Teaching laboratories and small research groups sort DNA fragments in slabs of agarose gel. Today they run the gel blind, carry it to a separate viewer and often find that it ran too long or too short. They need one bench unit that casts, runs and lights the gel, so that the bands can be watched while they move: a horizontal gel electrophoresis system with its own power supply and illuminator.

The stains already in use are excited near 470 nm and glow green to yellow. Ultraviolet light is not allowed in the teaching rooms. Students pour, load and open the unit many times a day with wet gloves, so spilled salt buffer must not reach live parts, and lifting the cover must make the bath safe. Wetted parts are rinsed with water and mild detergent and decontaminated with dilute bleach. Nothing is autoclaved.

About 1,500 units a year are planned. It is a mid-priced product: cost matters, but safety and a clear view come first.

| Need | Target or limit |
|---|---|
| Gels | 150 mm wide, 70 and 150 mm long, 5 mm thick |
| Wells | 9 mm pitch, for multichannel pipettes |
| Buffer | 500 ml covers the gel; surface at least 8 mm below the lowest edge |
| Output | at least 30 to 130 V, 250 mA, 25 W |
| Short or overload | limited or cut off without software |
| Mains | 100 to 240 V, detachable IEC C13 cord |
| View | every lane lit and visible from above, cover closed, for the whole run |
| Bench space, closed and ready to run, without the mains cord | 350 deep x 310 wide x 220 mm high |
| Dry mass with casting accessories | 3 kg |
| Access | circuit open before a 12 mm finger can enter the bath |
| Force to open or close | 30 N at most |
| Room | 4 to 40 °C |

# The design

## What settles the layout

The gel needs light from below, a view from above and an electrode at each end. Supply, lamp and bath must share 350 x 310 mm of bench, with buffer close to mains. The worst cases are a full tank with someone pressing the lid, a lid lifted during a run, and a shorted output.

| Choice | Taken | Rejected, and why |
|---|---|---|
| Direction of run | across the base | front to back: lid 274 + 80 in front of it + 40 behind it = 394 mm deep |
| Tank floor | two troughs astride a lit hump | flat floor, with the gel on feet above the electrodes: the 163 x 156 x 22 mm beneath it adds 560 ml, so 500 ml would not cover the gel |
| Lid safety | cell current passes through the lid | lid switch: one stuck closed leaves the bath live |
| Clear view | small fan | heated pane: leaves the electrolysis gas inside |
| Base cover | moulded shell | 1.2 mm steel: about 0.13 m² x 6.7 kg/m² = 0.9 kg more, over 3 kg in all |

## A tank astride the lamp

The base is 293 x 220 mm, with a sloping console in front and a ridge behind. The tank stands between them on four ribs. Its platform bridges the hump with 1 mm of play a side, and sloped guides centre it.

The 150 mm gel lies on a tray 160 mm long; rubber dams enter each end by 5 mm for casting. The comb gives 16 wells at 9 mm pitch.

Tray, gel and electrode panels displace about 228 ml and the troughs hold 134 ml. So 500 ml stands (500 + 228 - 134) / (20.9 x 15.7 cm) = 18 mm above the platform's face, or 43 mm above the underside. That is 10 mm over the gel and 11 mm under the side cut-outs at 54 mm. The ends are at 60 mm, so the tank pours from a side, away from its terminals.

## Making the lid the switch

A 4 mm pin stands on each electrode carrier, and the lid holds the sockets. Both pins are near the rear edge, so a reversed lid lands on them and cannot close. They reach 12.25 mm into the contacts. The skirt hangs 8 mm below the cut-outs, so a 12 mm finger needs about 20 mm of straight lift. By then the circuit is open. Tipping the front edge up as far lifts the rear contacts only 2 mm, and the bath can stay live. One pin and its contact must move to the front, where they part by 20 x 156 / 173 = 18 mm, offset so that a reversed lid still cannot close. Even then, raising a corner without a pin by 40 mm admits a finger, but turns the lid about the diagonal beside both pins, which part by only about 40 x 6.4 / 146 = 1.8 mm. Guides that keep the lid level until the pins part, or a series contact at each free corner, must be added. The offset, its holes in carriers that are now alike, and the way of the leads have to be worked out.

To open, the thumbs press a button on each carrier while the fingers lift the skirt. The fingers have 14 mm before they meet the carrier's shelf, enough to free the pins without lifting the tank.

A lantern spring on each pin is 4.25 mm across in a 4.0 mm bore. Its eight leaves are 0.25 mm thick and 8 mm long. Beam sums give 2.0 N a leaf if the ends hinge and 4.9 N if they are clamped and the collars take up their play. Sixteen leaves at an assumed friction of 0.2, plus 2.6 N of lid, make 9 to 18 N to open. Closing adds the spring's ramp and may also reach 18 N. Leaves 0.3 mm thick would press (0.3 / 0.25)³ = 1.73 times as hard, and closing could take 31 N. The thinner leaves' contact resistance has to be tested, new and after years of daily opening with wet gloves.

## Blue up, glow out, fog away

Nine strings of seven 470 nm LEDs take 9 x 25 mA x 24 V = 5.4 W. The board lies 18.7 mm below a diffuser, with a blue filter and a clear plate above it. The window is 152 x 150 mm, so the whole gel is lit. An orange pane in the lid stops the blue and passes the glow.

At 0.3 A the cell makes 0.3 x 3600 / (2 x 96,485) x 24 = 0.13 litres of hydrogen an hour. A 25 mm fan at the rear left draws out gas and moisture; air enters by six holes at the front right. The cowl hides a corner of the gel, but it starts at 58.5 mm from the centre and the first wells are at 55 mm, so no band runs under it.

## Power that does not trust software

A bought, isolated 24 V, 65 W converter accepts 100 to 240 V. A boost stage raises 24 V to between 25 and 150 V, up to 300 mA and 30 W. At 85% efficiency that takes 35 W; light, fan and logic add about 7 W, which leaves 23 W for derating, still to be worked out for the closed base in a 40 °C room. Analogue circuits limit voltage and current. A boost stage cannot go below its input, so a latch cuts the 24 V rail on a short.

Three barriers keep buffer out: an unbroken keypad film, a clear plate bonded all round, and a gutter over the rear panel. The steel chassis is earthed.

## Pieces and processes

At 1,500 a year, moulds suit the shaped parts. Flat parts are cut without moulds. The unit cost has yet to be worked out from quotes.

| Pieces | Material | Process and what it asks |
|---|---|---|
| Shell | ABS V0 | injection moulding; openings along the pull, tilted screw pilots drilled, as the moved sockets' holes must be |
| Tank, trays | acrylic | injection moulding; draft, gate outside the light |
| Lid frame, fan cowl | ABS | injection moulding; even walls |
| Carriers, comb | PC | injection moulding; tough hooks and thin teeth |
| Dams | EPDM | compression moulding; groove along the pull |
| Lead grips | PVC | moulded over the contacts |
| Pins, contacts | brass C360, gilt | turning; lead-ins |
| Chassis; heat spreader | galvanised steel; aluminium | laser cutting; one bend in the chassis |
| Pane, filter, diffuser, clear plate, lens | acrylic | laser cutting |
| Keypad backing; film | PET | die cutting; warm forming |
| Thermal pad; insulating film; labels | silicone; PC V0; PVC | die cutting; rounded corners |
| Control, output and LED boards | FR4 | etching and reflow; wide gaps at 150 V |

Bought parts include the converter, inlet, switch, fan, sockets, plugs, lantern springs and 0.25 mm platinum wire.

## Order of assembly

1. Fit inserts, light plates, sockets, control board and keypad to the shell.
2. Fit converter, output board, rear-panel parts and LED stack to the chassis; wire it and screw it to the shell.
3. String each carrier, clamp its wire under the pin, add the spring and snap the carrier into the tank.
4. Bond the pane into the lid; add fan, cowl and leads.
5. Seat tank, tray and lid, then test insulation, polarity and output.

## Check against the brief

| Target | Verdict |
|---|---|
| Gels | met: trays 150 mm wide inside, 150 and 70 mm between dams 25 mm high |
| Wells | met: 9 mm pitch |
| Buffer | met: 11 mm of freeboard; 10 mm over the long gel and, with 120 ml displaced, 7 mm over the short one |
| Output | designed for 25 to 150 V, 300 mA, 30 W; to be tested |
| Short or overload | to be tested |
| Mains | met by converter and C14 inlet |
| Spills | missed: the two output sockets face upwards, where buffer can fill them, and must move to an upright face; the three barriers to be tested |
| View | every lane lit and in sight, wherever the short tray lies, except under the air holes, which must move; freedom from fog to be tested |
| Bench space | met as modelled: about 303 x 279 x 193 mm with leads; depth and width with the sockets moved have to be worked out |
| Mass | estimated at 2.5 to 2.7 kg; to be weighed |
| Access | met for a straight lift; missed when tipping up the front edge or, even with the moved pin, a free corner; guides or added contacts to be worked out; new pins to be tested, also with a single corner lifted |
| Lid force | met by the sums above for two contacts: about 18 N at the stiff end; four such contacts could take 16 x 2 + 2.6 = 34 N, so any added at the free corners must be lighter; to be tested |
| 4 to 40 °C | to be tested |
| Cleaning | acrylic, PC and EPDM stand detergent and dilute bleach; gilt pins and their springs to be tested |

I accept these weak spots, except the air holes:
- The short tray has no end stops in the tank. Its outer comb slots therefore sit 15 mm from its middle: slid fully to the black end, its first wells are at 40 + 15 = 55 mm, clear of the fan cowl. At the long tray's pitch of 22 mm they would be at 62 mm, and some would lie under it.
- The air holes show as blue dots over the last 11 mm of some lanes. This one stays open: they can hide a band, so they must move past the gel's end.
- The fan keeps running with the lid off. The pane has four slots 3.5 mm wide beneath it, too narrow for a fingertip; through a 20 mm hole the rotor could be touched. The slots leave about 130 mm² clear of the hub, against 23 mm² in the six air holes, so they cost little airflow.
- A short, or undiluted buffer, trips the latch, and the run must be restarted.
- Alcohol crazes acrylic, so dilute bleach is the only disinfectant allowed.

## A tipped lid can leave the bath live

The model that follows has neither the moved pin, the cure for a lifted corner, the moved sockets nor the moved air holes yet. All four hold up its release.

design.py (build123d, millimetres) builds the pieces and their assembly, and ends with product, the parts list, where each made piece names the folder of its shop programs. Its other words: bodies: what moves as one, the first standing still; joins: how the copies of a body hold; joints: a tree, each at 0 in the pose drawn; holds_by: the pair that keeps a setting, or hand, or load; stops: copies that meet at the end of a range; followers: pushed along until they touch; springs: their two ends; order: each copy with the way it comes from, and how far; show: about six seconds of the product at work; beside: lies by the product; bends: pressed aside as the other moves; in_place: wound, tied or threaded where it sits; yearly: how many are made in a year; spec: the ratings, loads, sizes and flows of such a product; harnesses: wires and cables with their ends, holds and runs, cut to length; fills: oil, gas, sand, potting or vacuum in a vessel, not drawn. Part 1 of 2:

FILE: design.py
from functools import cache
from math import cos, radians, sin, tan

from build123d import *


LOW = (Align.CENTER, Align.CENTER, Align.MIN)
HIGH = (Align.CENTER, Align.CENTER, Align.MAX)
DRAFT, RIB_DRAFT = 1, 0.5


def lean(height, angle=DRAFT):
    return height * tan(radians(angle))


def grid(xs, ys):
    return [(x, y) for x in xs for y in ys]


def both(value, about=0):
    return about - value, about + value


# Shell: z from its rim, the console toward -x
BASE_L, BASE_W, WALL, FOOT_H = 293, 220, 2.5, 5
SKIRT_Z, SKIRT_LEAN, DIAGONAL_Z, LEDGE = 21, 3, 73.5, 1.5
CONSOLE_X, CONSOLE_Z, CONSOLE_W, CONSOLE_TILT = -135.5, 62.3, 210, 11
SADDLE_X, SADDLE_L, SADDLE_Z, SADDLE_LEAN = 20, 166, 9, 5.5
RIDGE_Z, REAR_LEAN = 74, 6
HUMP_W, HUMP_Z = 161, 39.5  # the lit bridge under the gel platform
LIGHT_L, LIGHT_W, CLEAR_T, FILTER_T, CLEAR_LAP, FILTER_LAP = 152, 150, 3, 2, 3.5, 1.5  # the window takes in the whole gel
CLEAR_Z = HUMP_Z - CLEAR_T
FILTER_Z = CLEAR_Z - 2 * FILTER_T - 0.2  # the seat of diffuser and filter
TANK_Z, REST_Y, LEAD_IN = 18, 102, 20  # the tank stands on four ribs, and slopes guide tank and tray
NOTCH_W, NOTCH_H, GUTTER_H, GUTTER_T = 116, 42, 4, 1.6  # hooded opening for the rear panel
SOCKET_X, SOCKET_Y, SOCKET_D = 123.5, 90, 12
BASE_SCREWS = grid((SADDLE_X, *both(72, SADDLE_X)), both(98))

# Console: x to the user's right, y up the slope from the front edge
CONSOLE = Plane((CONSOLE_X, 0, CONSOLE_Z), x_dir=(0, -1, 0), z_dir=(-sin(radians(CONSOLE_TILT)), 0, cos(radians(CONSOLE_TILT))))
OVERLAY_L, OVERLAY_W, OVERLAY_R, OVERLAY_Y, OVERLAY_T = 204, 57, 4, 33.5, 0.3
DISPLAY_AT, DISPLAY_L, DISPLAY_W, LENS_LAP, LENS_T = (-41, 21), 25, 13, 3, 1
KEY_D, ARROW_SIDE, KEY_GAP, KEY_H, KEY_FLANK, KEY_TRAVEL, MEMBRANE_T = 13, 17, 0.3, 0.4, 25, 0.3, 0.28
KEYPAD_T = OVERLAY_T + MEMBRANE_T
ROUND_KEYS = {"mode": (11, 33), "start": (65, 33), "light": (84, 33)}
ARROW_KEYS = {"up": (29, 31.5, 90), "down": (45.5, 35, -90)}
KEYS = ROUND_KEYS | {name: at[:2] for name, at in ARROW_KEYS.items()}
LAMPS, LAMP_D = [(7 + 21 * i, 49.5) for i in range(3)] + [(84, 44.5)], 3
LAMP_SPACER, LAMP_H = 4, 4.2  # the lamps end short of the membrane
BOARD_T, BOARD_DEPTH, PLUNGER_D, SWITCH_H = 1.6, 9, 3.5, 3.5
CONTROL_AT, CONTROL_L, CONTROL_W = (14, 32), 160, 46
CONTROL_SCREWS, PILOT_D, PILOT_L, POST_D = grid((-61, 17.5, 70), (14, 50)), 2.3, 6.9, 7.4

# Chassis and what it carries
SHEET_T, CHASSIS_W, FLANGE_H, BEND_R, STANDOFF_H, STANDOFF_D = 1.2, 211, 45, 1.2, 10, 4.2
CHASSIS_FRONT, CHASSIS_REAR = -143.5, 138
REAR = Plane.YZ.offset(CHASSIS_REAR)
INLET_AT, INLET_L, INLET_W, INLET_DEPTH, INLET_TABS = (-10, 24), 27, 31, 20, {"L": (-10, 4), "N": (0, 4), "E": (10, -4)}
ROCKER_AT, ROCKER_L, ROCKER_W, ROCKER_DEPTH, ROCKER_SWING = (-44, 24), 19, 12.7, 11, 24
HEEL_X, HEEL_Z, STEM_D, STEM_L, WELL_DEPTH = 7.5, -1, 4, 7.5, 10  # inside the switch, z from the rocker's pivot
BLADE_Z, BLADE_L, BLADE_W, BLADE_T, BLADE_TILT = -8.5, 7, 4, 0.5, 15
CLICK_D, CLICK_L, CLICK_WIRE, CLICK_FITTED, CLICK_FREE = 2.4, 5.5, 0.4, 6, 7.5  # the rocker's plunger and its spring
CLICK_Z = CLICK_L - CLICK_D / 2 + (BLADE_Z * cos(radians(BLADE_TILT)) + CLICK_D / 2) / cos(radians(BLADE_TILT + ROCKER_SWING / 2))  # where the spring bears on the plunger
JACK_AT, STUD_AT, WASHER_T, WAVE_T = (42, 24), (122, 24), 0.8, 0.5
CONVERTER_AT, CONVERTER_L, CONVERTER_W, CONVERTER_PLUG_Y, HEADER_H = (-104, -52), 76.2, 50.8, 32, 9.5
CONVERTER_SCREWS = grid(both(22.2), both(34.9))
OUTPUT_AT, OUTPUT_L, OUTPUT_W = (-101, 47), 112, 64
OUTPUT_SCREWS = grid(both(27.5), both(51.5))
LED_L, LED_W, SPREADER_T, PAD_T, FILM_T = 150, 152, 1.5, 0.5, 0.25
LED_SCREWS = grid(both(44), both(57))
TIES = grid(both(66, SADDLE_X), both(44))
FEET = grid((-122, 114), both(86))
VENTS, VENT_L, VENT_W = grid((OUTPUT_AT[0],), range(-5, 84, 8)), 36, 3

# Tank, carriers and lid: z from the tank's underside
TANK_L, TANK_W, TANK_WALL, RIM_Z = 214, 162, 3, 66.5
PLATFORM_L, PLATFORM_Z = HUMP_W + 2, 22  # underside
BALCONY_L, BALCONY_Z, SHELF_Z, BALCONY_Y = 264.5, 50, 60, 119  # cut back to BALCONY_Y between the terminals' pods, for the fingers that lift the lid
CUTOUT_L, CUTOUT_Z = 56, 54  # in both sides, for the fingers that hold the tray; the tank is poured out here
STOP_X, STOP_L, STOP_H = 73, 10, 23
CARRIER_W, CARRIER_T, CARRIER_Z, CARRIER_PLAY = 149, 2.5, 6, 0.3  # the play lets the pins find the lid's contacts
CARRIER_GAP = 3  # too wide for buffer to climb between panel and wall
CARRIER_Y = TANK_L / 2 - TANK_WALL - CARRIER_GAP  # its outer face, at z = 0
HOOK_X, HOOK_Y, HOOK_Z, HOOK_W, HOOK_T, HOOK_BARB = 45, 114, BALCONY_Z - 0.25, 6, 1.8, 0.8
BUTTON_Y, BUTTON_L, BUTTON_W, BUTTON_Z = 121, 26, 18, 72
PIN_X, PIN_Y = 69.5, 122
WIRE_D, WIRE_R, EYE_R, LUG_Z, LUG_T, LUG_OUT = 0.25, 0.5, 2.4, 8, 2, 6
WIRE_X, WIRE_Y = PIN_X - EYE_R, CARRIER_Y - CARRIER_T - LUG_OUT / 2
PIN_D, PIN_L, NOSE_L, NOSE_D, NECK_D, NECK_L, COLLAR_AF, COLLAR_H, STUD_D, STUD_L = 3.9, 21, 2.5, 2.9, 3.2, 10, 7, 2.5, 4, 8.5  # 4 mm plug
LANTERN_D, LANTERN_BORE, LANTERN_T, LANTERN_L, LEAVES, LEAF_L, LEAF_GAP = 4.25, 3.3, 0.25, NECK_L - 0.2, 8, 8, 0.5
HEAD_D = 3.7  # the lantern spring snaps over the pin's head
NECK_Z = COLLAR_H + PIN_L - NOSE_L - NECK_L
PIN_Z = SHELF_Z + CARRIER_T + WIRE_D
POD_W = TANK_W + 2 * (lean(SHELF_Z) - PIN_X)
LID_L, LID_W, LID_WALL, LID_Z, LID_R, CROWN_Y, CROWN_FALL = 274, 173, 3, 46, 8, 95, 4.5
LID_TOP = RIM_Z + LID_WALL
WINDOW_W, WINDOW_L, WINDOW_WAIST = 150, 212, 159
PANE_L, PANE_W, PANE_T = 212, 156, 3
PANE_VENT_AT, PANE_VENT_PITCH, PANE_VENT_D = (-67, -76), 10.5, 2.2
BOSS_D, BOSS_Z, THREAD_D, THREAD_PITCH, THREAD_L = 19, 73.5, 12, 1.5, 7.5
GRIP_H, LEAD_D = 70, 3.2
CONTACT_D, CONTACT_L, CONTACT_BORE, CONTACT_DEPTH, CUP_D, CONTACT_SUNK, GROOVE_Z, GROOVE_W, GROOVE_D = 6, 26, 4, 19.5, 2, 8, 21.5, 2, 5  # 4 mm socket
FAN_AT, FAN_W, FAN_H, FAN_SCREWS = (60, 73.5), 25, 7, grid(both(10), both(10))
FAN_SLOT_W, FAN_SLOTS = 3.5, ((2.75, 19), (8.25, 12))  # each pair's distance from the fan's middle, and length
COWL_FRONT, COWL_REAR, COWL_W, COWL_H, COWL_SLOPE, COWL_WALL, COWL_CAP = -15, 28.5, 30, 16, 17, 2, 2
FAN_CABLE_D, FAN_CABLE_Y, FAN_CABLE_Z = 2.6, 5.5, 3.5
CLIP_AT, CLIP_L, CLIP_W, CLIP_Z = (8, 19.5), 5, 2.3, 4.6  # strain relief on the cowl
SIGN_SIDE, SIGN_X, SIGN_Y, LABEL_L, LABEL_W, LABEL_Y, LABEL_T = 23, -74, 118, 33, 16, 112, 0.15

# Trays, dams and comb
GEL_W, GEL_L, SHORT_GEL_L, TRAY_WALL, TRAY_FLOOR, TRAY_H = 150, 150, 70, 2.7, 3, 38
COMB_PITCH, SHORT_PITCH, COMB_SEAT, COMB_T, COMB_H, COMB_TAPER, TOOTH_T, EAR_H = 22, 15, 23, 2.5, 24, 3.5, 1, 10  # the short tray's wells stay clear of the fan cowl
DAM_H, DAM_DEPTH, DAM_LIP, DAM_SQUEEZE = 28, 5, 2.5, 0.25

BASE = Pos(0, 0, FOOT_H)
CELL = BASE * Pos(SADDLE_X, 0, TANK_Z)
CASTING = Pos(62, 168, DAM_LIP)  # the casting set stands beside the base


@cache
def block(length, width, wide_z, narrow_z, radius=0, draft=DRAFT):
    """A drafted block, length along x, that has its full size at wide_z."""
    with BuildPart() as part:
        with BuildSketch(Plane.XY.offset(wide_z)):
            RectangleRounded(length, width, radius) if radius else Rectangle(length, width)
        extrude(amount=narrow_z - wide_z, taper=draft)
    return part.part


@cache
def post(diameter, wide_z, narrow_z, draft=DRAFT):
    """A drafted boss or core pin."""
    with BuildPart() as part:
        with BuildSketch(Plane.XY.offset(wide_z)):
            Circle(diameter / 2)
        extrude(amount=narrow_z - wide_z, taper=draft)
    return part.part


def turned(*profile):
    """A round piece from its (radius, z) outline."""
    with BuildPart() as part:
        with BuildSketch(Plane.XZ):
            Polygon(*profile, align=None)
        revolve(axis=Axis.Z)
    return part.part


def plate(length, width, thickness, radius, holes=(), hole_d=3.4):
    with BuildPart() as part:
        with BuildSketch():
            RectangleRounded(length, width, radius)
            if holes:
                with Locations(holes):
                    Circle(hole_d / 2, mode=Mode.SUBTRACT)
        extrude(amount=thickness)
    return part.part


def triangle(side, grow=0, radius=1):
    """An equal-sided triangle with round corners that points along +x."""
    with BuildSketch() as sketch:
        RegularPolygon(side / 3**0.5 + 2 * grow, 3)
        fillet(sketch.vertices(), radius + grow)
    return sketch.sketch


def key_outlines(grow=0):
    with BuildSketch() as sketch:
        with Locations(*ROUND_KEYS.values()):
            Circle(KEY_D / 2 + grow)
        with Locations(*[Pos(x, y) * Rot(Z=turn) for x, y, turn in ARROW_KEYS.values()]):
            add(triangle(ARROW_SIDE, grow, 1.5))
    return sketch.sketch


def sloped(part, foot, angle):
    """Cuts a guide's -x side away above foot, at angle to the upright."""
    return part.split(Plane(foot, z_dir=(1, 0, -lean(1, angle))))


def saddle_wall(side, z):
    return SADDLE_X + side * (SADDLE_L / 2 + lean(z - SADDLE_Z, SADDLE_LEAN)), z


@cache
def shell_body(inset=0):
    """The base as a solid, or the room that lies inset inside it."""
    under, half = -2 * WALL, BASE_W / 2
    front = lambda z: (-BASE_L / 2 + lean(z, SKIRT_LEAN), z)
    rear = lambda z: (BASE_L / 2 - lean(z, REAR_LEAN), z)
    toe = (front(SKIRT_Z)[0] + LEDGE, SKIRT_Z + 1)
    peak = saddle_wall(-1, (CONSOLE_Z + lean(saddle_wall(-1, 0)[0] - CONSOLE_X, CONSOLE_TILT)) / (1 + lean(lean(1, SADDLE_LEAN), CONSOLE_TILT)))
    corners = [Vector(x, half - lean(z) - LEDGE, z) for x, z in (toe, peak)] + [Vector(CONSOLE_X, CONSOLE_W / 2, CONSOLE_Z)]
    cheek = Plane(corners[0], z_dir=(corners[2] - corners[0]).cross(corners[1] - corners[0]))
    with BuildPart() as body:
        with BuildSketch(Plane.XZ):  # console wedge
            Polygon((toe[0], SADDLE_Z), saddle_wall(-1, SADDLE_Z), peak, (CONSOLE_X, CONSOLE_Z), toe, align=None)
            offset(amount=-inset, kind=Kind.INTERSECTION)
        extrude(amount=half)
        mirror(about=Plane.XZ)
        split(bisect_by=cheek.offset(-inset), keep=Keep.BOTTOM)
        with BuildSketch(Plane.XZ):  # skirt, saddle and rear ridge
            Polygon(front(under), rear(under), rear(RIDGE_Z), saddle_wall(1, RIDGE_Z), saddle_wall(1, SADDLE_Z), saddle_wall(-1, SADDLE_Z), saddle_wall(-1, DIAGONAL_Z), front(SKIRT_Z), align=None)
            offset(amount=-inset, kind=Kind.INTERSECTION)
        extrude(amount=half, both=True)
        split(bisect_by=Plane((0, half - inset, 0), z_dir=(0, 1, lean(1))), keep=Keep.BOTTOM)
        split(bisect_by=Plane.XZ, keep=Keep.BOTTOM)
        mirror(about=Plane.XZ)
        if not inset:
            fillet([e for e in body.edges() if e.center().Z > 0 and not e.is_interior and e.length > 5], 0.6)
        with Locations((SADDLE_X, 0)):
            add(block(SADDLE_L + 24, HUMP_W + 2 * (lean(HUMP_Z) - inset), 0, HUMP_Z - inset))
            for lap, seat in ((CLEAR_LAP, CLEAR_Z), (FILTER_LAP, FILTER_Z)):  # stepped rebate
                add(block(LIGHT_L + 2 * (lap + inset) + 0.8, LIGHT_W + 2 * (lap + inset) + 0.8, HUMP_Z + 1, seat - inset, 3 + inset), mode=Mode.SUBTRACT)
        if not inset:
            split(bisect_by=Plane.XY)
    return body.part


def rear_notch():
    return Pos(BASE_L / 2 + 20, 0) * block(60, NOTCH_W, -1, NOTCH_H, draft=3)


def hood():
    """Stands out over the mains parts; its gutter leads spills off to both sides"""
    roof = NOTCH_H + WALL
    with BuildPart() as part:
        with BuildSketch(Plane.XZ):
            edge, lip = BASE_L / 2 - lean(roof + GUTTER_H, RIB_DRAFT), BASE_L / 2 - lean(roof, RIB_DRAFT) - GUTTER_T
            Polygon((BASE_L / 2, 0), (edge, roof + GUTTER_H), (lip + lean(GUTTER_H), roof + GUTTER_H), (lip, roof), (CHASSIS_REAR, roof), (CHASSIS_REAR, 0), align=None)
        extrude(amount=NOTCH_W, both=True)
        add(block(2 * BASE_L, NOTCH_W + 2 * WALL, -1, RIDGE_Z, draft=3), mode=Mode.INTERSECT)
    return part.part


def shell_moulding():
    with BuildPart() as shell:
        add([shell_body(), hood()])
        guide = sloped(Pos(6, 0) * block(12, 2, HUMP_Z - 1, HUMP_Z + 24, draft=RIB_DRAFT), (0, 0, HUMP_Z + 5), LEAD_IN)
        with Locations((SADDLE_X, 0)), PolarLocations(TANK_W / 2 + 1, 2), Locations(*[(0, y) for y in both(50)]):  # ribs that centre the tank
            add(guide)
        with Locations(grid(both(50, SADDLE_X), both((REST_Y + HUMP_W / 2 - 1) / 2))):  # ribs that carry the tank under its troughs
            add(block(2.2, REST_Y - HUMP_W / 2 + 1, SADDLE_Z - 1, TANK_Z))
        add(shell_body(WALL), mode=Mode.SUBTRACT)
        add(rear_notch(), mode=Mode.SUBTRACT)
        with BuildSketch(Plane.XY.offset(HUMP_Z)):  # light window
            with Locations((SADDLE_X, 0)):
                RectangleRounded(LIGHT_L, LIGHT_W, 3)
        extrude(amount=FILTER_Z - 2 * WALL - HUMP_Z, mode=Mode.SUBTRACT)
        with Locations(*[(SOCKET_X, y, RIDGE_Z) for y in both(SOCKET_Y)]):
            Hole(SOCKET_D / 2 + 0.1, 2 * WALL)
        with Locations(BASE_SCREWS):  # bosses for the inserts
            add(post(8, SADDLE_Z - WALL, SHEET_T))
            add(post(4, SHEET_T, SADDLE_Z - 1.8, draft=0), mode=Mode.SUBTRACT)
        for y in (-86, 0, 86):  # ribs that stand on the chassis
            add((Pos(-BASE_L / 2 + 5, y) * block(12, 2, CONSOLE_Z - 10, SHEET_T, draft=RIB_DRAFT)) & shell_body(WALL / 2))
        with BuildSketch(CONSOLE):
            with Locations((0, OVERLAY_Y)):
                RectangleRounded(OVERLAY_L + 0.6, OVERLAY_W + 0.6, OVERLAY_R + 0.3)
        extrude(amount=-KEYPAD_T, mode=Mode.SUBTRACT)
        with BuildSketch(CONSOLE.offset(-KEYPAD_T - LENS_T)):  # seat of the lens; it lies along the pull, like the openings and bosses
            with Locations(DISPLAY_AT):
                RectangleRounded(DISPLAY_L + 2 * LENS_LAP + 0.6, DISPLAY_W + 2 * LENS_LAP + 0.8, 1)
        extrude(amount=WALL, dir=(0, 0, 1), mode=Mode.SUBTRACT)
        with BuildSketch(CONSOLE.offset(-WALL / 2)):
            with Locations(*KEYS.values()):
                Circle(PLUNGER_D / 2 + 0.8)
            with Locations(LAMPS):
                Circle(LAMP_D / 2 + 0.5)
            with Locations(DISPLAY_AT):
                RectangleRounded(DISPLAY_L, DISPLAY_W + LENS_LAP, 1)
        extrude(amount=WALL, dir=(0, 0, 1), both=True, mode=Mode.SUBTRACT)
        for x, y in CONTROL_SCREWS:
            boss = post(POST_D, 9, -4).moved(Pos(CONSOLE.from_local_coords((x, y, 2 - BOARD_DEPTH))))
            add(boss.split(CONSOLE.offset(-BOARD_DEPTH)).split(CONSOLE.offset(-WALL + 0.5), Keep.BOTTOM))
    return shell.part


def make_shell():
    with BuildPart() as shell:
        add(shell_moulding())
        with Locations(CONSOLE.offset(-BOARD_DEPTH)), Locations(CONTROL_SCREWS):  # drilled square to the console
            add(turned((0, 0), (PILOT_D / 2, 0), (PILOT_D / 2, PILOT_L), (0, PILOT_L + 0.3 * PILOT_D)), mode=Mode.SUBTRACT)
    return shell.part


def make_overlay():
    """The keypad's self-adhesive backing, cut away under keys, lamps and display."""
    with BuildPart() as overlay:
        with BuildSketch():
            with Locations((0, OVERLAY_Y)):
                RectangleRounded(OVERLAY_L, OVERLAY_W, OVERLAY_R)
            add(key_outlines(KEY_GAP), mode=Mode.SUBTRACT)
            with Locations(LAMPS):
                Circle(LAMP_D / 2 + 0.1, mode=Mode.SUBTRACT)
            with Locations(DISPLAY_AT):
                RectangleRounded(DISPLAY_L, DISPLAY_W, 0.8, mode=Mode.SUBTRACT)
        extrude(amount=OVERLAY_T)
    return overlay.part


def membrane_body(drop=0):
    """All that lies under the membrane's face, or drop below it."""
    with BuildPart() as part:
        with Locations((0, OVERLAY_Y, -drop)):
            Box(2 * OVERLAY_L, 2 * OVERLAY_W, 10, align=HIGH)
        for key in key_outlines(-lean(drop, KEY_FLANK / 2)).faces():
            extrude(key.moved(Pos(Z=-drop)), KEY_H, taper=90 - KEY_FLANK)
    return Pos(Z=MEMBRANE_T) * part.part


def make_membrane():
    """One unbroken polyester film with the five keys embossed in it: it keeps spills out."""
    with BuildPart() as membrane:
        add(Pos(0, OVERLAY_Y) * plate(OVERLAY_L, OVERLAY_W, 2, OVERLAY_R))
        add(membrane_body(), mode=Mode.INTERSECT)
        add(membrane_body(MEMBRANE_T), mode=Mode.SUBTRACT)
    return membrane.part


def make_display_lens():
    return plate(DISPLAY_L + 2 * LENS_LAP, DISPLAY_W + 2 * LENS_LAP, LENS_T, 1)


def make_clear_plate():
    return plate(LIGHT_L + 2 * CLEAR_LAP, LIGHT_W + 2 * CLEAR_LAP, CLEAR_T, 3)


def make_blue_filter():
    return plate(LIGHT_L + 2 * FILTER_LAP, LIGHT_W + 2 * FILTER_LAP, FILTER_T, 3)


def shifted(points, by):
    return [(x + by[0], y + by[1]) for x, y in points]


STANDOFFS = shifted(CONVERTER_SCREWS, CONVERTER_AT) + shifted(OUTPUT_SCREWS, OUTPUT_AT) + shifted(LED_SCREWS, (SADDLE_X, 0))


def floor_openings():
    with BuildSketch() as sketch:
        for places, diameter in ((STANDOFFS, STANDOFF_D), (BASE_SCREWS, 3.6), ([STUD_AT], 4)):
            with Locations(places):
                Circle(diameter / 2)
        with Locations(VENTS):
            SlotOverall(VENT_L, VENT_W)
        with Locations(TIES), Locations((0, -3), (0, 3)):  # a cable tie passes round each bar
            SlotOverall(6, 2)
    return sketch.sketch


def rear_openings():
    with BuildSketch() as sketch:
        with Locations(INLET_AT):
            Rectangle(INLET_L + 0.2, INLET_W + 0.2)
        with Locations(ROCKER_AT):
            Rectangle(ROCKER_W + 0.2, ROCKER_L + 0.2)
        with Locations(JACK_AT):
            Circle(4.1)
        with Locations((21, INLET_AT[1])), GridLocations(7, 0, 2, 1):
            SlotOverall(INLET_W, VENT_W, rotation=90)
    return sketch.sketch


def make_chassis():
    inner = CHASSIS_REAR - SHEET_T
    with BuildPart() as chassis:
        with BuildSketch(Plane.XZ) as section:
            Polygon((CHASSIS_FRONT, 0), (CHASSIS_REAR, 0), (CHASSIS_REAR, FLANGE_H), (inner, FLANGE_H), (inner, SHEET_T), (CHASSIS_FRONT, SHEET_T), align=None)
            fillet(section.vertices().sort_by_distance((CHASSIS_REAR, 0))[0], BEND_R + SHEET_T)
            fillet(section.vertices().sort_by_distance((inner, SHEET_T))[0], BEND_R)
        extrude(amount=CHASSIS_W / 2, both=True)
        extrude(floor_openings(), SHEET_T, mode=Mode.SUBTRACT)
        extrude(REAR * rear_openings(), -SHEET_T, mode=Mode.SUBTRACT)
    return chassis.part


def make_insulating_film():
    return plate(CONVERTER_W + 8, CONVERTER_L + 8, FILM_T, 3, CONVERTER_SCREWS, STANDOFF_D + 0.4)


def make_heat_spreader():
    return plate(LED_L, LED_W, SPREADER_T, 3, LED_SCREWS)


def make_thermal_pad():
    return plate(LED_L, LED_W, PAD_T, 3, LED_SCREWS)


def make_led_board():
    return plate(LED_L, LED_W, BOARD_T, 3, LED_SCREWS, 3.2)


def make_output_board():
    return plate(OUTPUT_W, OUTPUT_L, BOARD_T, 2, OUTPUT_SCREWS, 3.2)


def make_control_board():
    return plate(CONTROL_L, CONTROL_W, BOARD_T, 2, shifted(CONTROL_SCREWS, [-v for v in CONTROL_AT]), 3.2)


def rim_outline(width):
    """All that lies under the tank's rim: high along the gel, low at the ends and the cut-outs."""
    with BuildPart() as part:
        with BuildSketch(Plane.YZ):
            Polygon((0, -50), (width, -50), (width, SHELF_Z), (TANK_L / 2 - 6, SHELF_Z), (TANK_L / 2 - 12, RIM_Z), (CUTOUT_L / 2, RIM_Z), (CUTOUT_L / 2 - 8, CUTOUT_Z), (0, CUTOUT_Z), align=None)
            mirror(about=Plane.YZ)
        extrude(amount=width, both=True)
    return part.part


def tank_body(inset=0):
    """Two troughs either side of the gel platform."""
    top = RIM_Z + 1
    with BuildPart() as body:
        add(block(TANK_W + 2 * (lean(top) - inset), TANK_L + 2 * (lean(top) - inset), top, inset, 5.5 - inset))
        add(block(2 * TANK_W, PLATFORM_L + 2 * (lean(PLATFORM_Z) + inset), 0, PLATFORM_Z + inset), mode=Mode.SUBTRACT)
        fillet(body.edges().group_by(Axis.Z)[0], 1 if inset else 2.5)
    return body.part


def balcony_pockets(grow=0):
    """A blind pod for each terminal, walled off from the channel in which the carrier's hooks catch."""
    near, floor = TANK_L / 2 + lean(SHELF_Z), BALCONY_Z + TANK_WALL - grow
    with BuildPart() as pockets:
        for xs, width, end in ((both(PIN_X), POD_W - 2 * TANK_WALL, BALCONY_L / 2), ([0], 2 * PIN_X - POD_W, BALCONY_Y)):
            with Locations(grid(xs, both((near + end - TANK_WALL) / 2))):
                add(block(width + 2 * grow, end - TANK_WALL - near + 2 * grow, SHELF_Z, floor, 2.5 + grow))
    return pockets.part


def make_tank():
    with BuildPart() as tank:
        add(tank_body())
        add(block(2 * PIN_X, 2 * BALCONY_Y, SHELF_Z, BALCONY_Z))
        with Locations(*[(x, 0) for x in both(PIN_X)]):
            add(block(POD_W, BALCONY_L, SHELF_Z, BALCONY_Z, 5.5))
        add(tank_body(TANK_WALL), mode=Mode.SUBTRACT)
        add(balcony_pockets(), mode=Mode.SUBTRACT)
        add(rim_outline(BALCONY_L), mode=Mode.INTERSECT)
        bed = PLATFORM_Z + TANK_WALL
        ramp = sloped(Pos(STOP_L / 2, 0) * block(STOP_L, 2.4, TANK_WALL - 1, bed + STOP_H, draft=RIB_DRAFT), (0, 0, bed + 1), LEAD_IN)
        for turn, x in grid(both(90), both(STOP_X)):  # ramps lead the tray down between its stops
            add((Rot(Z=turn) * Pos(GEL_L / 2 + DAM_DEPTH + 0.5, x) * ramp) & tank_body(TANK_WALL / 2))
        with Locations(grid(both(TANK_W / 2 - 5.5), both(CARRIER_Y - CARRIER_T - 1.2))):  # grooves for the carriers
            add(block(8, 2, TANK_WALL - 1, CARRIER_Z + 9, draft=RIB_DRAFT))
        with Locations(grid(both(CARRIER_W / 2 - 2.5), both(CARRIER_Y + 2.5))):
            add(block(2, 4, TANK_WALL - 1, CARRIER_Z + 9, draft=RIB_DRAFT))
        with Locations(*[(x, y, BALCONY_Z) for x, y in grid(both(HOOK_X), both(HOOK_Y - (HOOK_T + HOOK_BARB) / 2))]):  # the carriers' hooks catch here
            Box(HOOK_W + 2 * CARRIER_PLAY, HOOK_T + HOOK_BARB + 2 * CARRIER_PLAY, TANK_WALL, align=LOW, mode=Mode.SUBTRACT)
    return tank.part


def oval(grow=0):
    with BuildSketch() as sketch:
        Ellipse(BUTTON_L / 2 + grow, BUTTON_W / 2 + grow)
    return sketch.sketch


def button_body(inset=0):
    with BuildPart() as part:
        for z in (SHELF_Z, BUTTON_Z - inset):
            with BuildSketch(Plane.XY.offset(z)):
                add(oval(lean(BUTTON_Z - z) - inset))
        loft()
        if not inset:
            fillet(part.edges().sort_by(Axis.Z)[-1], 1.5)
    return Pos(0, BUTTON_Y) * part.part


def hook_windows(top):
    """Openings over the barbs, for the steel that forms them."""
    grow = 2 * lean(top - HOOK_Z)
    with BuildPart() as part:
        with Locations(*[(x, HOOK_Y + 1.5) for x in both(HOOK_X)]):
            add(block(HOOK_W + grow, 3 + grow, top, HOOK_Z))
    return part.part


def make_carrier():
    """The coloured panel with its shelf and thumb button; alike to left and right, so that it fits either end."""
    top, outer = SHELF_Z + CARRIER_T, lambda z: CARRIER_Y + lean(z)
    with BuildPart() as carrier:
        with BuildSketch(Plane.YZ):
            Polygon((outer(CARRIER_Z) - CARRIER_T, CARRIER_Z), (outer(CARRIER_Z), CARRIER_Z), (outer(SHELF_Z), SHELF_Z), (BALCONY_L / 2, SHELF_Z), (BALCONY_L / 2, top), (outer(top) - CARRIER_T, top), align=None)
        extrude(amount=CARRIER_W / 2, both=True)
        add(block(CARRIER_W, 2 * BALCONY_L, CARRIER_Z, top, draft=RIB_DRAFT), mode=Mode.INTERSECT)
        with Locations((0, (TANK_L + BALCONY_L) / 4, SHELF_Z)):
            add(plate(TANK_W, (BALCONY_L - TANK_L) / 2, CARRIER_T, 4))
        add(button_body())
        add(button_body(2), mode=Mode.SUBTRACT)
        with Locations(*[(x, WIRE_Y + 0.5, LUG_Z) for x in both(WIRE_X)]):  # the wire is strung between two lugs
            Box(5, LUG_OUT + 1, LUG_T, align=LOW)
        with Locations(*[(x, WIRE_Y, LUG_Z) for x in both(WIRE_X)]):
            Cylinder(0.6, LUG_T, align=LOW, mode=Mode.SUBTRACT)
        with Locations(*[(x, PIN_Y, SHELF_Z) for x in both(PIN_X)]):
            Cylinder(2.1, CARRIER_T, align=LOW, mode=Mode.SUBTRACT)
            add(post(9.4, CARRIER_T, CARRIER_T - WASHER_T), mode=Mode.SUBTRACT)  # the eye's washer lies flush
        with Locations((0, TANK_L / 2 + lean(SHELF_Z) + CARRIER_PLAY + HOOK_T / 2)):  # straddles the tank's wall, so that the hooks stay caught
            add(block(2 * HOOK_X, HOOK_T, SHELF_Z, SHELF_Z - 4))
        with Locations(*[(x, HOOK_Y) for x in both(HOOK_X)]):
            add(block(HOOK_W, 2 * HOOK_T, SHELF_Z, HOOK_Z - 3))
        add(hook_windows(top), mode=Mode.SUBTRACT)
        for x in both(HOOK_X):  # lead-in under each barb
            with BuildSketch(Plane.YZ.offset(x)):
                Polygon((HOOK_Y - 0.3, HOOK_Z - 3), (HOOK_Y + 3, HOOK_Z - 3), (HOOK_Y + 3, HOOK_Z), (HOOK_Y + CARRIER_PLAY + HOOK_BARB, HOOK_Z), align=None)
            extrude(amount=HOOK_W, both=True, mode=Mode.SUBTRACT)
    return carrier.part


def make_electrode(side):
    """Soft wire off the reel: hooked round the front lug, strung across the trough, and led up to an eye under the terminal."""
    y, nose, low, over, high = side * WIRE_Y, side * (WIRE_Y - LUG_OUT / 2 - WIRE_D), LUG_Z - WIRE_D, LUG_Z + LUG_T + WIRE_D, PIN_Z - WIRE_D / 2
    corners = [(-WIRE_X, nose, low), (-WIRE_X, nose, over), (-WIRE_X, y, over), (-WIRE_X, y, low), (WIRE_X, y, low), (WIRE_X, y, high), (WIRE_X, side * PIN_Y, high)]
    with BuildPart() as wire:
        with BuildLine() as path:
            FilletPolyline(*corners, radius=WIRE_R)
            CenterArc((PIN_X, side * PIN_Y, high), EYE_R, 180, -side * 300)
        with BuildSketch(Plane(corners[0], z_dir=(0, 0, 1))):
            Circle(WIRE_D / 2)
        sweep(path=path.wire())
    return wire.part


def make_terminal_pin():
    """A 4 mm plug on an M4 stud; a spanner holds it by its hexagon, and its neck takes the lantern spring."""
    tip, r, stud = COLLAR_H + PIN_L, PIN_D / 2, STUD_D / 2
    with BuildPart() as pin:
        add(turned((0, -STUD_L), (stud - 0.5, -STUD_L), (stud, 0.5 - STUD_L), (stud, 0), (r, 0), (r, NECK_Z),
                   (NECK_D / 2, NECK_Z), (NECK_D / 2, tip - NOSE_L), (HEAD_D / 2, tip - NOSE_L), (HEAD_D / 2, tip - NOSE_L / 2), (NOSE_D / 2, tip), (0, tip)))
        with BuildSketch():
            RegularPolygon(COLLAR_AF / 2, 6, major_radius=False)
        extrude(amount=COLLAR_H)
    return pin.part


def lid_body(inset=0):
    """Flat over the pane, falling away at both ends."""
    top, start = LID_TOP - inset, CROWN_Y + 4 * inset
    with BuildPart() as body:
        with BuildSketch(Plane.YZ) as side:
            Polygon((-LID_L, 0), (LID_L, 0), (LID_L, top - lean(LID_L - start, CROWN_FALL)), (start, top), (-start, top), (-LID_L, top - lean(LID_L - start, CROWN_FALL)), align=None)
            if not inset:
                fillet(side.vertices().group_by(Axis.Y)[-1], 200)
        extrude(amount=LID_W, both=True)
        add(block(LID_W - 2 * inset, LID_L - 2 * inset, LID_Z, LID_TOP + 1, LID_R - inset), mode=Mode.INTERSECT)
        if not inset:
            fillet([e for e in body.edges() if e.position_at(0).Z > RIM_Z - 5 < e.position_at(1).Z and (abs(e.center().X) > LID_W / 2 - LID_R or abs(e.center().Y) > LID_L / 2 - LID_R)], 4)
    return body.part


def make_lid_frame():
    with BuildPart() as lid:
        add(lid_body())
        with BuildSketch(Plane.XY.offset(RIM_Z - 5)) as window:
            with BuildLine():
                ThreePointArc((-WINDOW_W / 2, WINDOW_L / 2), (0, WINDOW_WAIST / 2), (WINDOW_W / 2, WINDOW_L / 2))
                Line((WINDOW_W / 2, WINDOW_L / 2), (WINDOW_W / 2, -WINDOW_L / 2))
                ThreePointArc((WINDOW_W / 2, -WINDOW_L / 2), (0, -WINDOW_WAIST / 2), (-WINDOW_W / 2, -WINDOW_L / 2))
                Line((-WINDOW_W / 2, -WINDOW_L / 2), (-WINDOW_W / 2, WINDOW_L / 2))
            make_face()
            fillet(window.vertices(), 4)
        extrude(amount=10, mode=Mode.SUBTRACT)
        fillet([e for e in lid.edges(Select.NEW) if e.center().Z > RIM_Z], 2)
        add(lid_body(LID_WALL), mode=Mode.SUBTRACT)
        with BuildSketch(Plane.XY.offset(SHELF_Z)):
            with Locations(*[(0, y) for y in both(BUTTON_Y)]):
                add(oval(0.8))
        extrude(amount=BUTTON_Z - SHELF_Z, mode=Mode.SUBTRACT)
        with Locations(*[(PIN_X, y) for y in both(PIN_Y)]):  # threaded collars for the leads
            add(post(BOSS_D, RIM_Z - 0.25, BOSS_Z))
            add(post(THREAD_D, SHELF_Z, BOSS_Z, draft=0), mode=Mode.SUBTRACT)
        for half, turn in ((PANE_W / 2, 0), (PANE_L / 2, 90)):  # ribs locate the pane; those at the sides hang in the tank's cut-outs
            with PolarLocations(half + 1.1, 2, turn):
                add(block(1.8, CUTOUT_L / 2, RIM_Z + 0.5, RIM_Z - PANE_T + 0.5))
    return lid.part


def make_filter_pane():
    with BuildPart() as pane:
        with BuildSketch():
            RectangleRounded(PANE_W, PANE_L, 4)
            with Locations(PANE_VENT_AT), Locations(*[(row * PANE_VENT_PITCH, (i - (2 - row) / 2) * PANE_VENT_PITCH) for row in range(3) for i in range(3 - row)]):
                Circle(PANE_VENT_D / 2, mode=Mode.SUBTRACT)
            with Locations(FAN_AT):
                for y, length in FAN_SLOTS:  # too narrow for a fingertip
                    with Locations((0, y), (0, -y)):
                        SlotOverall(length, FAN_SLOT_W, mode=Mode.SUBTRACT)
                with Locations(FAN_SCREWS):
                    Circle(1.25, mode=Mode.SUBTRACT)
        extrude(amount=PANE_T)
    return pane.part


def cowl_underside():
    """All that lies below the cowl's rim, which rises over the frame and opens to the rear."""
    step = WINDOW_W / 2 - FAN_AT[0] - 0.6
    with BuildPart() as part:
        with BuildSketch(Plane.XZ):
            Polygon((-100, -50), (100, -50), (100, 9), (COWL_REAR, 9), (step, LID_WALL + 0.4), (step - 1, 0), (-100, 0), align=None)
        extrude(amount=100, both=True)
    return part.part


COWL_ROOF = Plane((COWL_FRONT, 0, COWL_H), x_dir=(1, 0, lean(1, COWL_SLOPE)), z_dir=(-lean(1, COWL_SLOPE), 0, 1))


@cache
def cowl_body(inset=0, roof=0):
    with BuildPart() as body:
        with Locations(((COWL_FRONT + COWL_REAR) / 2, 0)):
            add(block(COWL_REAR - COWL_FRONT - 2 * inset, COWL_W - 2 * inset, 0, 40, 3 - inset, RIB_DRAFT))
        split(bisect_by=COWL_ROOF.offset(roof), keep=Keep.BOTTOM)
    return body.part


def cable_notch():
    return Pos(COWL_FRONT, FAN_CABLE_Y) * block(3 * COWL_WALL, FAN_CABLE_D + 0.6, 0, FAN_CABLE_Z + FAN_CABLE_D / 2 + 0.2)


def clip_notch():
    with BuildPart() as notch:
        with BuildSketch(Plane.YZ.offset(CLIP_AT[0])) as section:
            with Locations((CLIP_AT[1], 0)):
                Trapezoid(CLIP_W, CLIP_Z + FAN_CABLE_D / 2, 90 - RIB_DRAFT, align=(Align.CENTER, Align.MIN))
            fillet(section.vertices().group_by(Axis.Y)[-1], CLIP_W / 2 - 0.1)
        extrude(amount=CLIP_L / 2, both=True)
    return notch.part


def make_fan_cowl():
    with BuildPart() as cowl:
        add(cowl_body(0.7, COWL_CAP))
        fillet(cowl.faces().sort_by(Axis.Z)[-1].edges(), 1.2)
        add(cowl_body())
        add(Pos(CLIP_AT[0], CLIP_AT[1] - 1.5) * block(CLIP_L, 9, 0, CLIP_Z + 3, draft=RIB_DRAFT))
        add(cowl_body(COWL_WALL, -0.6), mode=Mode.SUBTRACT)
        for y in both(4.5):  # bars across the outlet
            add((Pos(COWL_REAR - 7, y) * block(13, 1.6, 35, 0, draft=RIB_DRAFT)) & cowl_body(0.5))
        for x, y in FAN_SCREWS:  # bosses that clamp the fan
            add((Pos(x - (x < 0), y * 1.15) * block(4.6 + 2 * (x < 0), 7.4, 30, FAN_H, 1.5, RIB_DRAFT)) & cowl_body(0.5))
            add(Pos(x, y) * post(1.85, FAN_H, COWL_H + lean(x - COWL_FRONT, COWL_SLOPE) - 1, RIB_DRAFT), mode=Mode.SUBTRACT)
        add(cowl_underside(), mode=Mode.SUBTRACT)
        add([cable_notch(), clip_notch()], mode=Mode.SUBTRACT)
    return cowl.part


def make_lid_contact():
    """A 4 mm socket with a solder cup; the groove keys it in its grip."""
    r, bore = CONTACT_D / 2, CONTACT_BORE / 2
    return turned((bore + 0.5, 0), (r, 0), (r, GROOVE_Z), (GROOVE_D / 2, GROOVE_Z), (GROOVE_D / 2, GROOVE_Z + GROOVE_W), (r, GROOVE_Z + GROOVE_W), (r, CONTACT_L),
                  (CUP_D / 2, CONTACT_L), (CUP_D / 2, CONTACT_DEPTH + 0.6), (bore, CONTACT_DEPTH), (bore, 0.5))


CONTACT_Z = CONTACT_SUNK - THREAD_L


def make_lead_grip():
    """Moulded over contact and lead; its throat keeps a finger 5 mm from the contact, and 6 along the surface. z from the face that seats on the lid's collar."""
    with BuildPart() as grip:
        add(turned((CONTACT_D / 2 + 1.5, -THREAD_L), (THREAD_D / 2, -THREAD_L), (THREAD_D / 2, 0), (BOSS_D / 2 - 0.2, 0.15), (BOSS_D / 2 - 0.2, 2), (7.5, 2.5), (7.5, 3.5), (6, 4), (4.8, 18), (4.6, 18.3), (5, 19), (5, 40), (3.9, 54), (2.7, GRIP_H),
                   (LEAD_D / 2, GRIP_H), (LEAD_D / 2, CONTACT_Z + CONTACT_L), (0, CONTACT_Z + CONTACT_L), (0, CONTACT_Z), (CONTACT_BORE / 2 + 0.5, CONTACT_Z), (CONTACT_BORE / 2 + 0.6, 1.8 - THREAD_L)))
        with Locations((0, 0, CONTACT_Z)):
            add(make_lid_contact(), mode=Mode.SUBTRACT)
            Cylinder(GROOVE_D / 2, CONTACT_L, align=LOW, mode=Mode.SUBTRACT)
        for i in range(6):  # bend relief
            with Locations((0, 0, 54.5 + 2.5 * i)):
                Torus(4 - 0.19 * i, 0.55, mode=Mode.SUBTRACT)
        with Locations((0, 0, 30)), PolarLocations(5.9, 8, 22.5):  # finger flutes
            Cylinder(1.2, 18, mode=Mode.SUBTRACT)
    return grip.part


def make_warning_sign():
    return extrude(triangle(SIGN_SIDE, radius=0.8), LABEL_T)


def make_caution_label():
    return plate(LABEL_L, LABEL_W, LABEL_T, 0.8)


def comb_places(gel_length):
    count = round(gel_length / COMB_PITCH - 0.4)
    pitch = SHORT_PITCH if gel_length == SHORT_GEL_L else COMB_PITCH
    return [(i - (count - 1) / 2) * pitch for i in range(count)]


def make_gel_tray(gel_length=GEL_L):
    with BuildPart() as tray:
        add(block(GEL_W + 2 * TRAY_WALL, gel_length + 2 * DAM_DEPTH, 0, TRAY_H, draft=RIB_DRAFT))
        add(block(GEL_W + 2 * lean(TRAY_H, RIB_DRAFT), 2 * gel_length, TRAY_H, TRAY_FLOOR, draft=RIB_DRAFT), mode=Mode.SUBTRACT)
        with Locations(*[(0, y) for y in comb_places(gel_length)]):
            add(block(2 * GEL_W, COMB_T + 0.4, TRAY_H, COMB_SEAT, draft=RIB_DRAFT), mode=Mode.SUBTRACT)
            add(block(2 * GEL_W, COMB_T + 2, TRAY_H, TRAY_H - 2.5, draft=LEAD_IN), mode=Mode.SUBTRACT)
    return tray.part


def tray_end(squeeze):
    """The U of a tray's floor and walls, each face set in by squeeze."""
    top = DAM_H + 2
    with BuildSketch() as sketch:
        for half, z, slope, mode in ((GEL_W / 2 + TRAY_WALL - squeeze, squeeze, -1, Mode.ADD), (GEL_W / 2 + squeeze, TRAY_FLOOR - squeeze, 1, Mode.SUBTRACT)):
            wide = half + slope * lean(top, RIB_DRAFT)
            Polygon((-half, z), (half, z), (wide, top), (-wide, top), align=None, mode=mode)
    return sketch.sketch


def make_dam():
    """Lies on its back; the groove takes the end of a tray."""
    with BuildPart() as dam:
        with Locations((0, (DAM_H - DAM_LIP) / 2)):
            add(plate(GEL_W + 2 * (TRAY_WALL + DAM_LIP), DAM_H + DAM_LIP, 2 * DAM_DEPTH, 2))
        with Locations((0, (DAM_H + TRAY_FLOOR) / 2)):
            add(plate(GEL_W - 2 * DAM_LIP, DAM_H - TRAY_FLOOR - 2 * DAM_LIP, 2 * DAM_DEPTH - DAM_LIP, 2), mode=Mode.SUBTRACT)
        for depth, squeeze in ((0, -0.5), (0.8, DAM_SQUEEZE), (1.1, DAM_SQUEEZE), (1.6, -0.2), (DAM_DEPTH, -0.2)):  # lead-in, sealing bead, relief
            with BuildSketch(Plane.XY.offset(2 * DAM_DEPTH - depth)):
                add(tray_end(squeeze))
        loft(ruled=True, mode=Mode.SUBTRACT)
    return dam.part


def make_comb():
    """Double-sided: 16 wells at pitch 9 for multichannel pipettes, and 4 wide ones."""
    reach = COMB_SEAT + EAR_H / 2 - TRAY_FLOOR - 1
    with BuildPart() as comb:
        with BuildSketch():
            Rectangle(GEL_W - 0.6, COMB_H)
            half = GEL_W / 2 - 0.3
            for x, y in grid((-1, 1), (-1, 1)):  # the corners taper to the ears, and centre the comb between the tray's walls
                Polygon((x * half, y * EAR_H / 2), (x * half, y * COMB_H / 2), (x * (half - COMB_TAPER), y * COMB_H / 2), align=None, mode=Mode.SUBTRACT)
            Rectangle(GEL_W + 2 * TRAY_WALL - 0.6, EAR_H)
        extrude(amount=COMB_T)
        with BuildSketch():
            with Locations((0, -reach / 2)), GridLocations(9, 0, 16, 1):
                RectangleRounded(6.5, reach, 0.5)
            with Locations((0, reach / 2)), GridLocations(36, 0, 4, 1):
                RectangleRounded(33.5, reach, 0.5)
        extrude(amount=TOOTH_T)
    return comb.part


# Bought parts
@cache
def pan_screw(d, length, head_d, head_h, point):
    with BuildPart() as screw:
        add(turned((0, -length), (d / 2 - min(point, 0.4 * d), -length), (d / 2, point - length), (d / 2, 0), (head_d / 2, 0), (head_d / 2, head_h / 2), (0.3 * head_d, head_h), (0, head_h)))
        with Locations((0, 0, head_h)), PolarLocations(0, 2, 0, 180):
            Box(head_d / 2, d / 4, head_h / 2, align=HIGH, mode=Mode.SUBTRACT)
    return screw.part


def nut(d, flats, height):
    with BuildPart() as part:
        with BuildSketch():
            RegularPolygon(flats / 2, 6, major_radius=False)
            Circle(d / 2, mode=Mode.SUBTRACT)
        extrude(amount=height)
    return part.part


def ring(bore, outside, z0, z1):
    return turned((bore / 2, z0), (outside / 2, z0), (outside / 2, z1), (bore / 2, z1))


def snap_in_body(length, width, depth, flange):
    """A flanged body with a barb at each end that catches behind the panel."""
    with BuildPart() as part:
        Box(length + flange, width + flange, 2, align=LOW)
        Box(length, width, depth, align=HIGH)
        with BuildSketch(Plane.XZ):
            Polygon((-length / 2, -7), (length / 2, -7), (length / 2 + 0.6, -SHEET_T), (-length / 2 - 0.6, -SHEET_T), align=None)
        extrude(amount=3, both=True)
    return part.part


def make_mains_inlet():
    """IEC 60320 C14 over a fuse drawer."""
    with BuildPart() as inlet:
        add(snap_in_body(INLET_L, INLET_W, INLET_DEPTH, 3.5))
        with BuildSketch(Plane.XY.offset(2)) as mouth:
            with Locations((0, 4)):
                Rectangle(24.5, 16.5)
            chamfer(mouth.vertices().group_by(Axis.Y)[-1], 4.5)
        extrude(amount=-19, mode=Mode.SUBTRACT)
        for x, y, length in ((-7, 2, 15), (7, 2, 15), (0, 6, 18)):  # the earth pin makes first
            with Locations((x, y, -17)):
                Box(2, 4, length, align=LOW)
        with Locations((0, -9, 2)):
            Box(24, 7, 0.8, align=LOW)
        with Locations(*[(x, y, -INLET_DEPTH) for x, y in INLET_TABS.values()]):
            Box(0.8, 4.8, 7, align=HIGH)
    return inlet.part

def make_mains_switch():
    """The rocker's heels stop on the ledges beside the well that holds the blade."""
    ledge = HEEL_Z * cos(radians(ROCKER_SWING / 2)) - HEEL_X * sin(radians(ROCKER_SWING / 2))
    with BuildPart() as switch:
        add(snap_in_body(ROCKER_L, ROCKER_W, ROCKER_DEPTH, 2.2))
        with Locations((0, 0, 2)):
            Box(17, 10.2, 2 - ledge, align=HIGH, mode=Mode.SUBTRACT)
        Box(BLADE_L + 0.6, BLADE_W + 0.6, WELL_DEPTH, align=HIGH, mode=Mode.SUBTRACT)
        with BuildSketch(Plane.XZ):  # knife edge under the blade
            Polygon((-1, -WELL_DEPTH), (1, -WELL_DEPTH), (0, BLADE_Z - BLADE_T), align=None)
        extrude(amount=BLADE_W / 2, both=True)
        with Locations(*[(x, 0, -ROCKER_DEPTH) for x in both(3.5)]):
            Box(0.8, 4.8, 7, align=HIGH)
        Cylinder(1.05, ROCKER_W - 1, rotation=(90, 0, 0), mode=Mode.SUBTRACT)
    return switch.part


def make_mains_rocker():
    with BuildPart() as rocker:
        with BuildSketch(Plane.XZ):
            Polygon((-HEEL_X, HEEL_Z), (HEEL_X, HEEL_Z), (7, 4.2), (0, 3.4), (-7, 4.2), align=None)
        extrude(amount=5, both=True)
        Cylinder(1, ROCKER_W - 1.2, rotation=(90, 0, 0))
        Cylinder(STEM_D / 2, STEM_L, align=HIGH)
        add(post(CLICK_D + 0.1, -STEM_L, CLICK_Z + CLICK_FITTED, draft=0), mode=Mode.SUBTRACT)
    return rocker.part


def make_rocker_spring():
    return ring(CLICK_D - 2 * CLICK_WIRE, CLICK_D, 0, CLICK_FITTED)


def make_rocker_plunger():
    with BuildPart() as plunger:
        Cylinder(CLICK_D / 2, CLICK_L - CLICK_D / 2, align=HIGH)
        with Locations((0, 0, CLICK_D / 2 - CLICK_L)):
            Sphere(CLICK_D / 2)
    return plunger.part


def make_contact_blade():
    """The plunger climbs to its ridge and snaps down the far side."""
    drop = lean(BLADE_L / 2, BLADE_TILT)
    top = [(-BLADE_L / 2, -drop), (0, 0), (BLADE_L / 2, -drop)]
    with BuildPart() as blade:
        with BuildSketch(Plane.XZ):
            Polygon(*[(x, z - BLADE_T) for x, z in top], *reversed(top), align=None)
        extrude(amount=BLADE_W / 2, both=True)
    return blade.part


def make_converter():
    with BuildPart() as converter:
        add(plate(CONVERTER_W, CONVERTER_L, BOARD_T, 1, CONVERTER_SCREWS, 3.2))
        with Locations((0, 0, BOARD_T)):
            Box(CONVERTER_W - 4, CONVERTER_L - 26, 22, align=LOW)
            with Locations(*[(0, y) for y in both(CONVERTER_PLUG_Y)]):
                Box(12, 8.5, HEADER_H, align=LOW)
    return converter.part


def make_output_socket():
    """A shrouded 4 mm socket."""
    with BuildPart() as socket:
        add(turned((0, -24), (3, -24), (3, -21), (SOCKET_D / 2, -21), (SOCKET_D / 2, 0), (7.25, 0), (7.25, 2), (4.1, 2), (4.1, -19), (3.1, -19), (3.1, 1.5), (2.5, 1.5), (2, 1), (2, -19), (0, -19)))
        with Locations((0, 0, -24)):
            Box(0.8, 4.8, 7, align=HIGH)
    return socket.part


LEAD_PLUG_H, FAN_BOOT_Z, FAN_BOOT_L = 20, 11, 20


def make_lead_plug():
    """A 4 mm plug whose rigid shroud is longer than its pin; z from its shoulder."""
    return turned((0, -19), (1.5, -19), (2, -18), (2, 0), (3.2, 0), (3.2, -20.5), (4, -20.5), (4, 0), (4.8, 0), (4.8, 11), (2.6, LEAD_PLUG_H), (0, LEAD_PLUG_H))


def make_lantern_spring():
    """Bowed leaves between two collars, rolled from strip with an open seam and age-hardened, wider than the socket that they press on."""
    half = [(LANTERN_BORE / 2, 0), (LANTERN_BORE / 2, (LANTERN_L - LEAF_L) / 2), (LANTERN_D / 2 - LANTERN_T, LANTERN_L / 2 - 0.5)]
    bow = half + [(r, LANTERN_L - z) for r, z in reversed(half)]
    with BuildPart() as spring:
        add(turned(*bow, *[(r + LANTERN_T, z) for r, z in reversed(bow)]))
        with Locations((0, 0, LANTERN_L / 2)), PolarLocations(0, LEAVES // 2, 0, 180):
            Box(2 * LANTERN_D, LEAF_GAP, LEAF_L, mode=Mode.SUBTRACT)
        Box(LANTERN_D, LEAF_GAP, LANTERN_L, align=(Align.MIN, Align.CENTER, Align.MIN), mode=Mode.SUBTRACT)
    return spring.part


def make_fan_jack():
    return turned((0, -13), (3.25, -13), (3.25, -8), (4, -8), (4, 0), (5, 0), (5, 2), (2.8, 2), (2.8, -7.5), (1, -7.5), (1, 1), (0, 1))


def make_fan_plug():
    with BuildPart() as plug:
        add(turned((1.05, -9.3), (2.75, -9.3), (2.75, 0), (4.5, 0), (4.5, FAN_BOOT_Z + 5), (0, FAN_BOOT_Z + 5), (0, 0), (1.05, 0)))
        add(Pos(Z=FAN_BOOT_Z) * Rot(Y=90) * turned((0, 0), (3.8, 0), (2.2, FAN_BOOT_L), (0, FAN_BOOT_L)))
    return plug.part


def make_fan():
    with BuildPart() as fan:
        add(plate(FAN_W, FAN_W, FAN_H, 2, FAN_SCREWS, 2.6))
        Cylinder(11.8, FAN_H, align=LOW, mode=Mode.SUBTRACT)
        with Locations((0, 0, FAN_H)):
            Cylinder(6, 1, align=HIGH)
            Cylinder(1.5, 5, align=HIGH)
            with PolarLocations(0, 2, 0, 180):
                Box(24, 1.5, 1, align=HIGH)
    return fan.part


def make_fan_rotor():
    with BuildPart() as rotor:
        with Locations((0, 0, 3.2)), PolarLocations(8.2, 7):
            Box(5.6, 4.6, 0.6, rotation=(40, 0, 0))
        add(turned((0, 0.8), (6, 0.8), (6, 5.9), (1.55, 5.9), (1.55, 1.95), (0, 1.95)))
    return rotor.part


def make_key_switch():
    with BuildPart() as switch:
        Box(6, 6, SWITCH_H, align=LOW)
        add(post(PLUNGER_D + 0.1, SWITCH_H, 1, draft=0), mode=Mode.SUBTRACT)
    return switch.part


def make_key_plunger():
    return post(PLUNGER_D, 1 + KEY_TRAVEL, BOARD_DEPTH, draft=0)


def make_lamp():
    tip = LAMP_SPACER + LAMP_H
    return turned((0, 0), (2, 0), (2, LAMP_SPACER), (LAMP_D / 2, LAMP_SPACER), (LAMP_D / 2, tip - 0.9), (0.8, tip - 0.1), (0, tip))


PANEL = BASE * CONSOLE.location
BOARD_TOP = PANEL * Pos(Z=-BOARD_DEPTH)
BACK = BASE * REAR.location
FAN = CELL * Pos(*FAN_AT, RIM_Z)
LED_Z = STANDOFF_H + SPREADER_T + PAD_T
FLIP = Rot(X=180)
ROCKER = BACK * Pos(*ROCKER_AT) * Rot(Z=90)
ROCKER_OFF = ROCKER * Rot(Y=-ROCKER_SWING / 2)
RED_GRIP, BLACK_GRIP = (CELL * Pos(PIN_X, y, BOSS_Z) for y in both(PIN_Y))
RED_SOCKET, BLACK_SOCKET = (BASE * Pos(SOCKET_X, y, RIDGE_Z) for y in both(SOCKET_Y))
COMB = CASTING * Pos(0, SHORT_PITCH + COMB_T / 2, COMB_SEAT + EAR_H / 2) * Rot(X=90)

if __name__ == "__main__":
    m3_screw, board_screw, fan_screw = pan_screw(3, 6, 5.6, 2.4, 0.35), pan_screw(2.9, 8, 5.5, 2.4, 2.3), pan_screw(2.2, 16, 4.2, 1.8, 1.8)
    m4_nut, m4_washer, standoff, insert = nut(4, 7, 3.2), ring(4.3, 9, 0, WASHER_T), ring(3, STANDOFF_D, 0, STANDOFF_H), ring(3, 4, -4, 0)
    carrier, grip, socket, plug, blue_filter = make_carrier(), make_lead_grip(), make_output_socket(), make_lead_plug(), make_blue_filter()
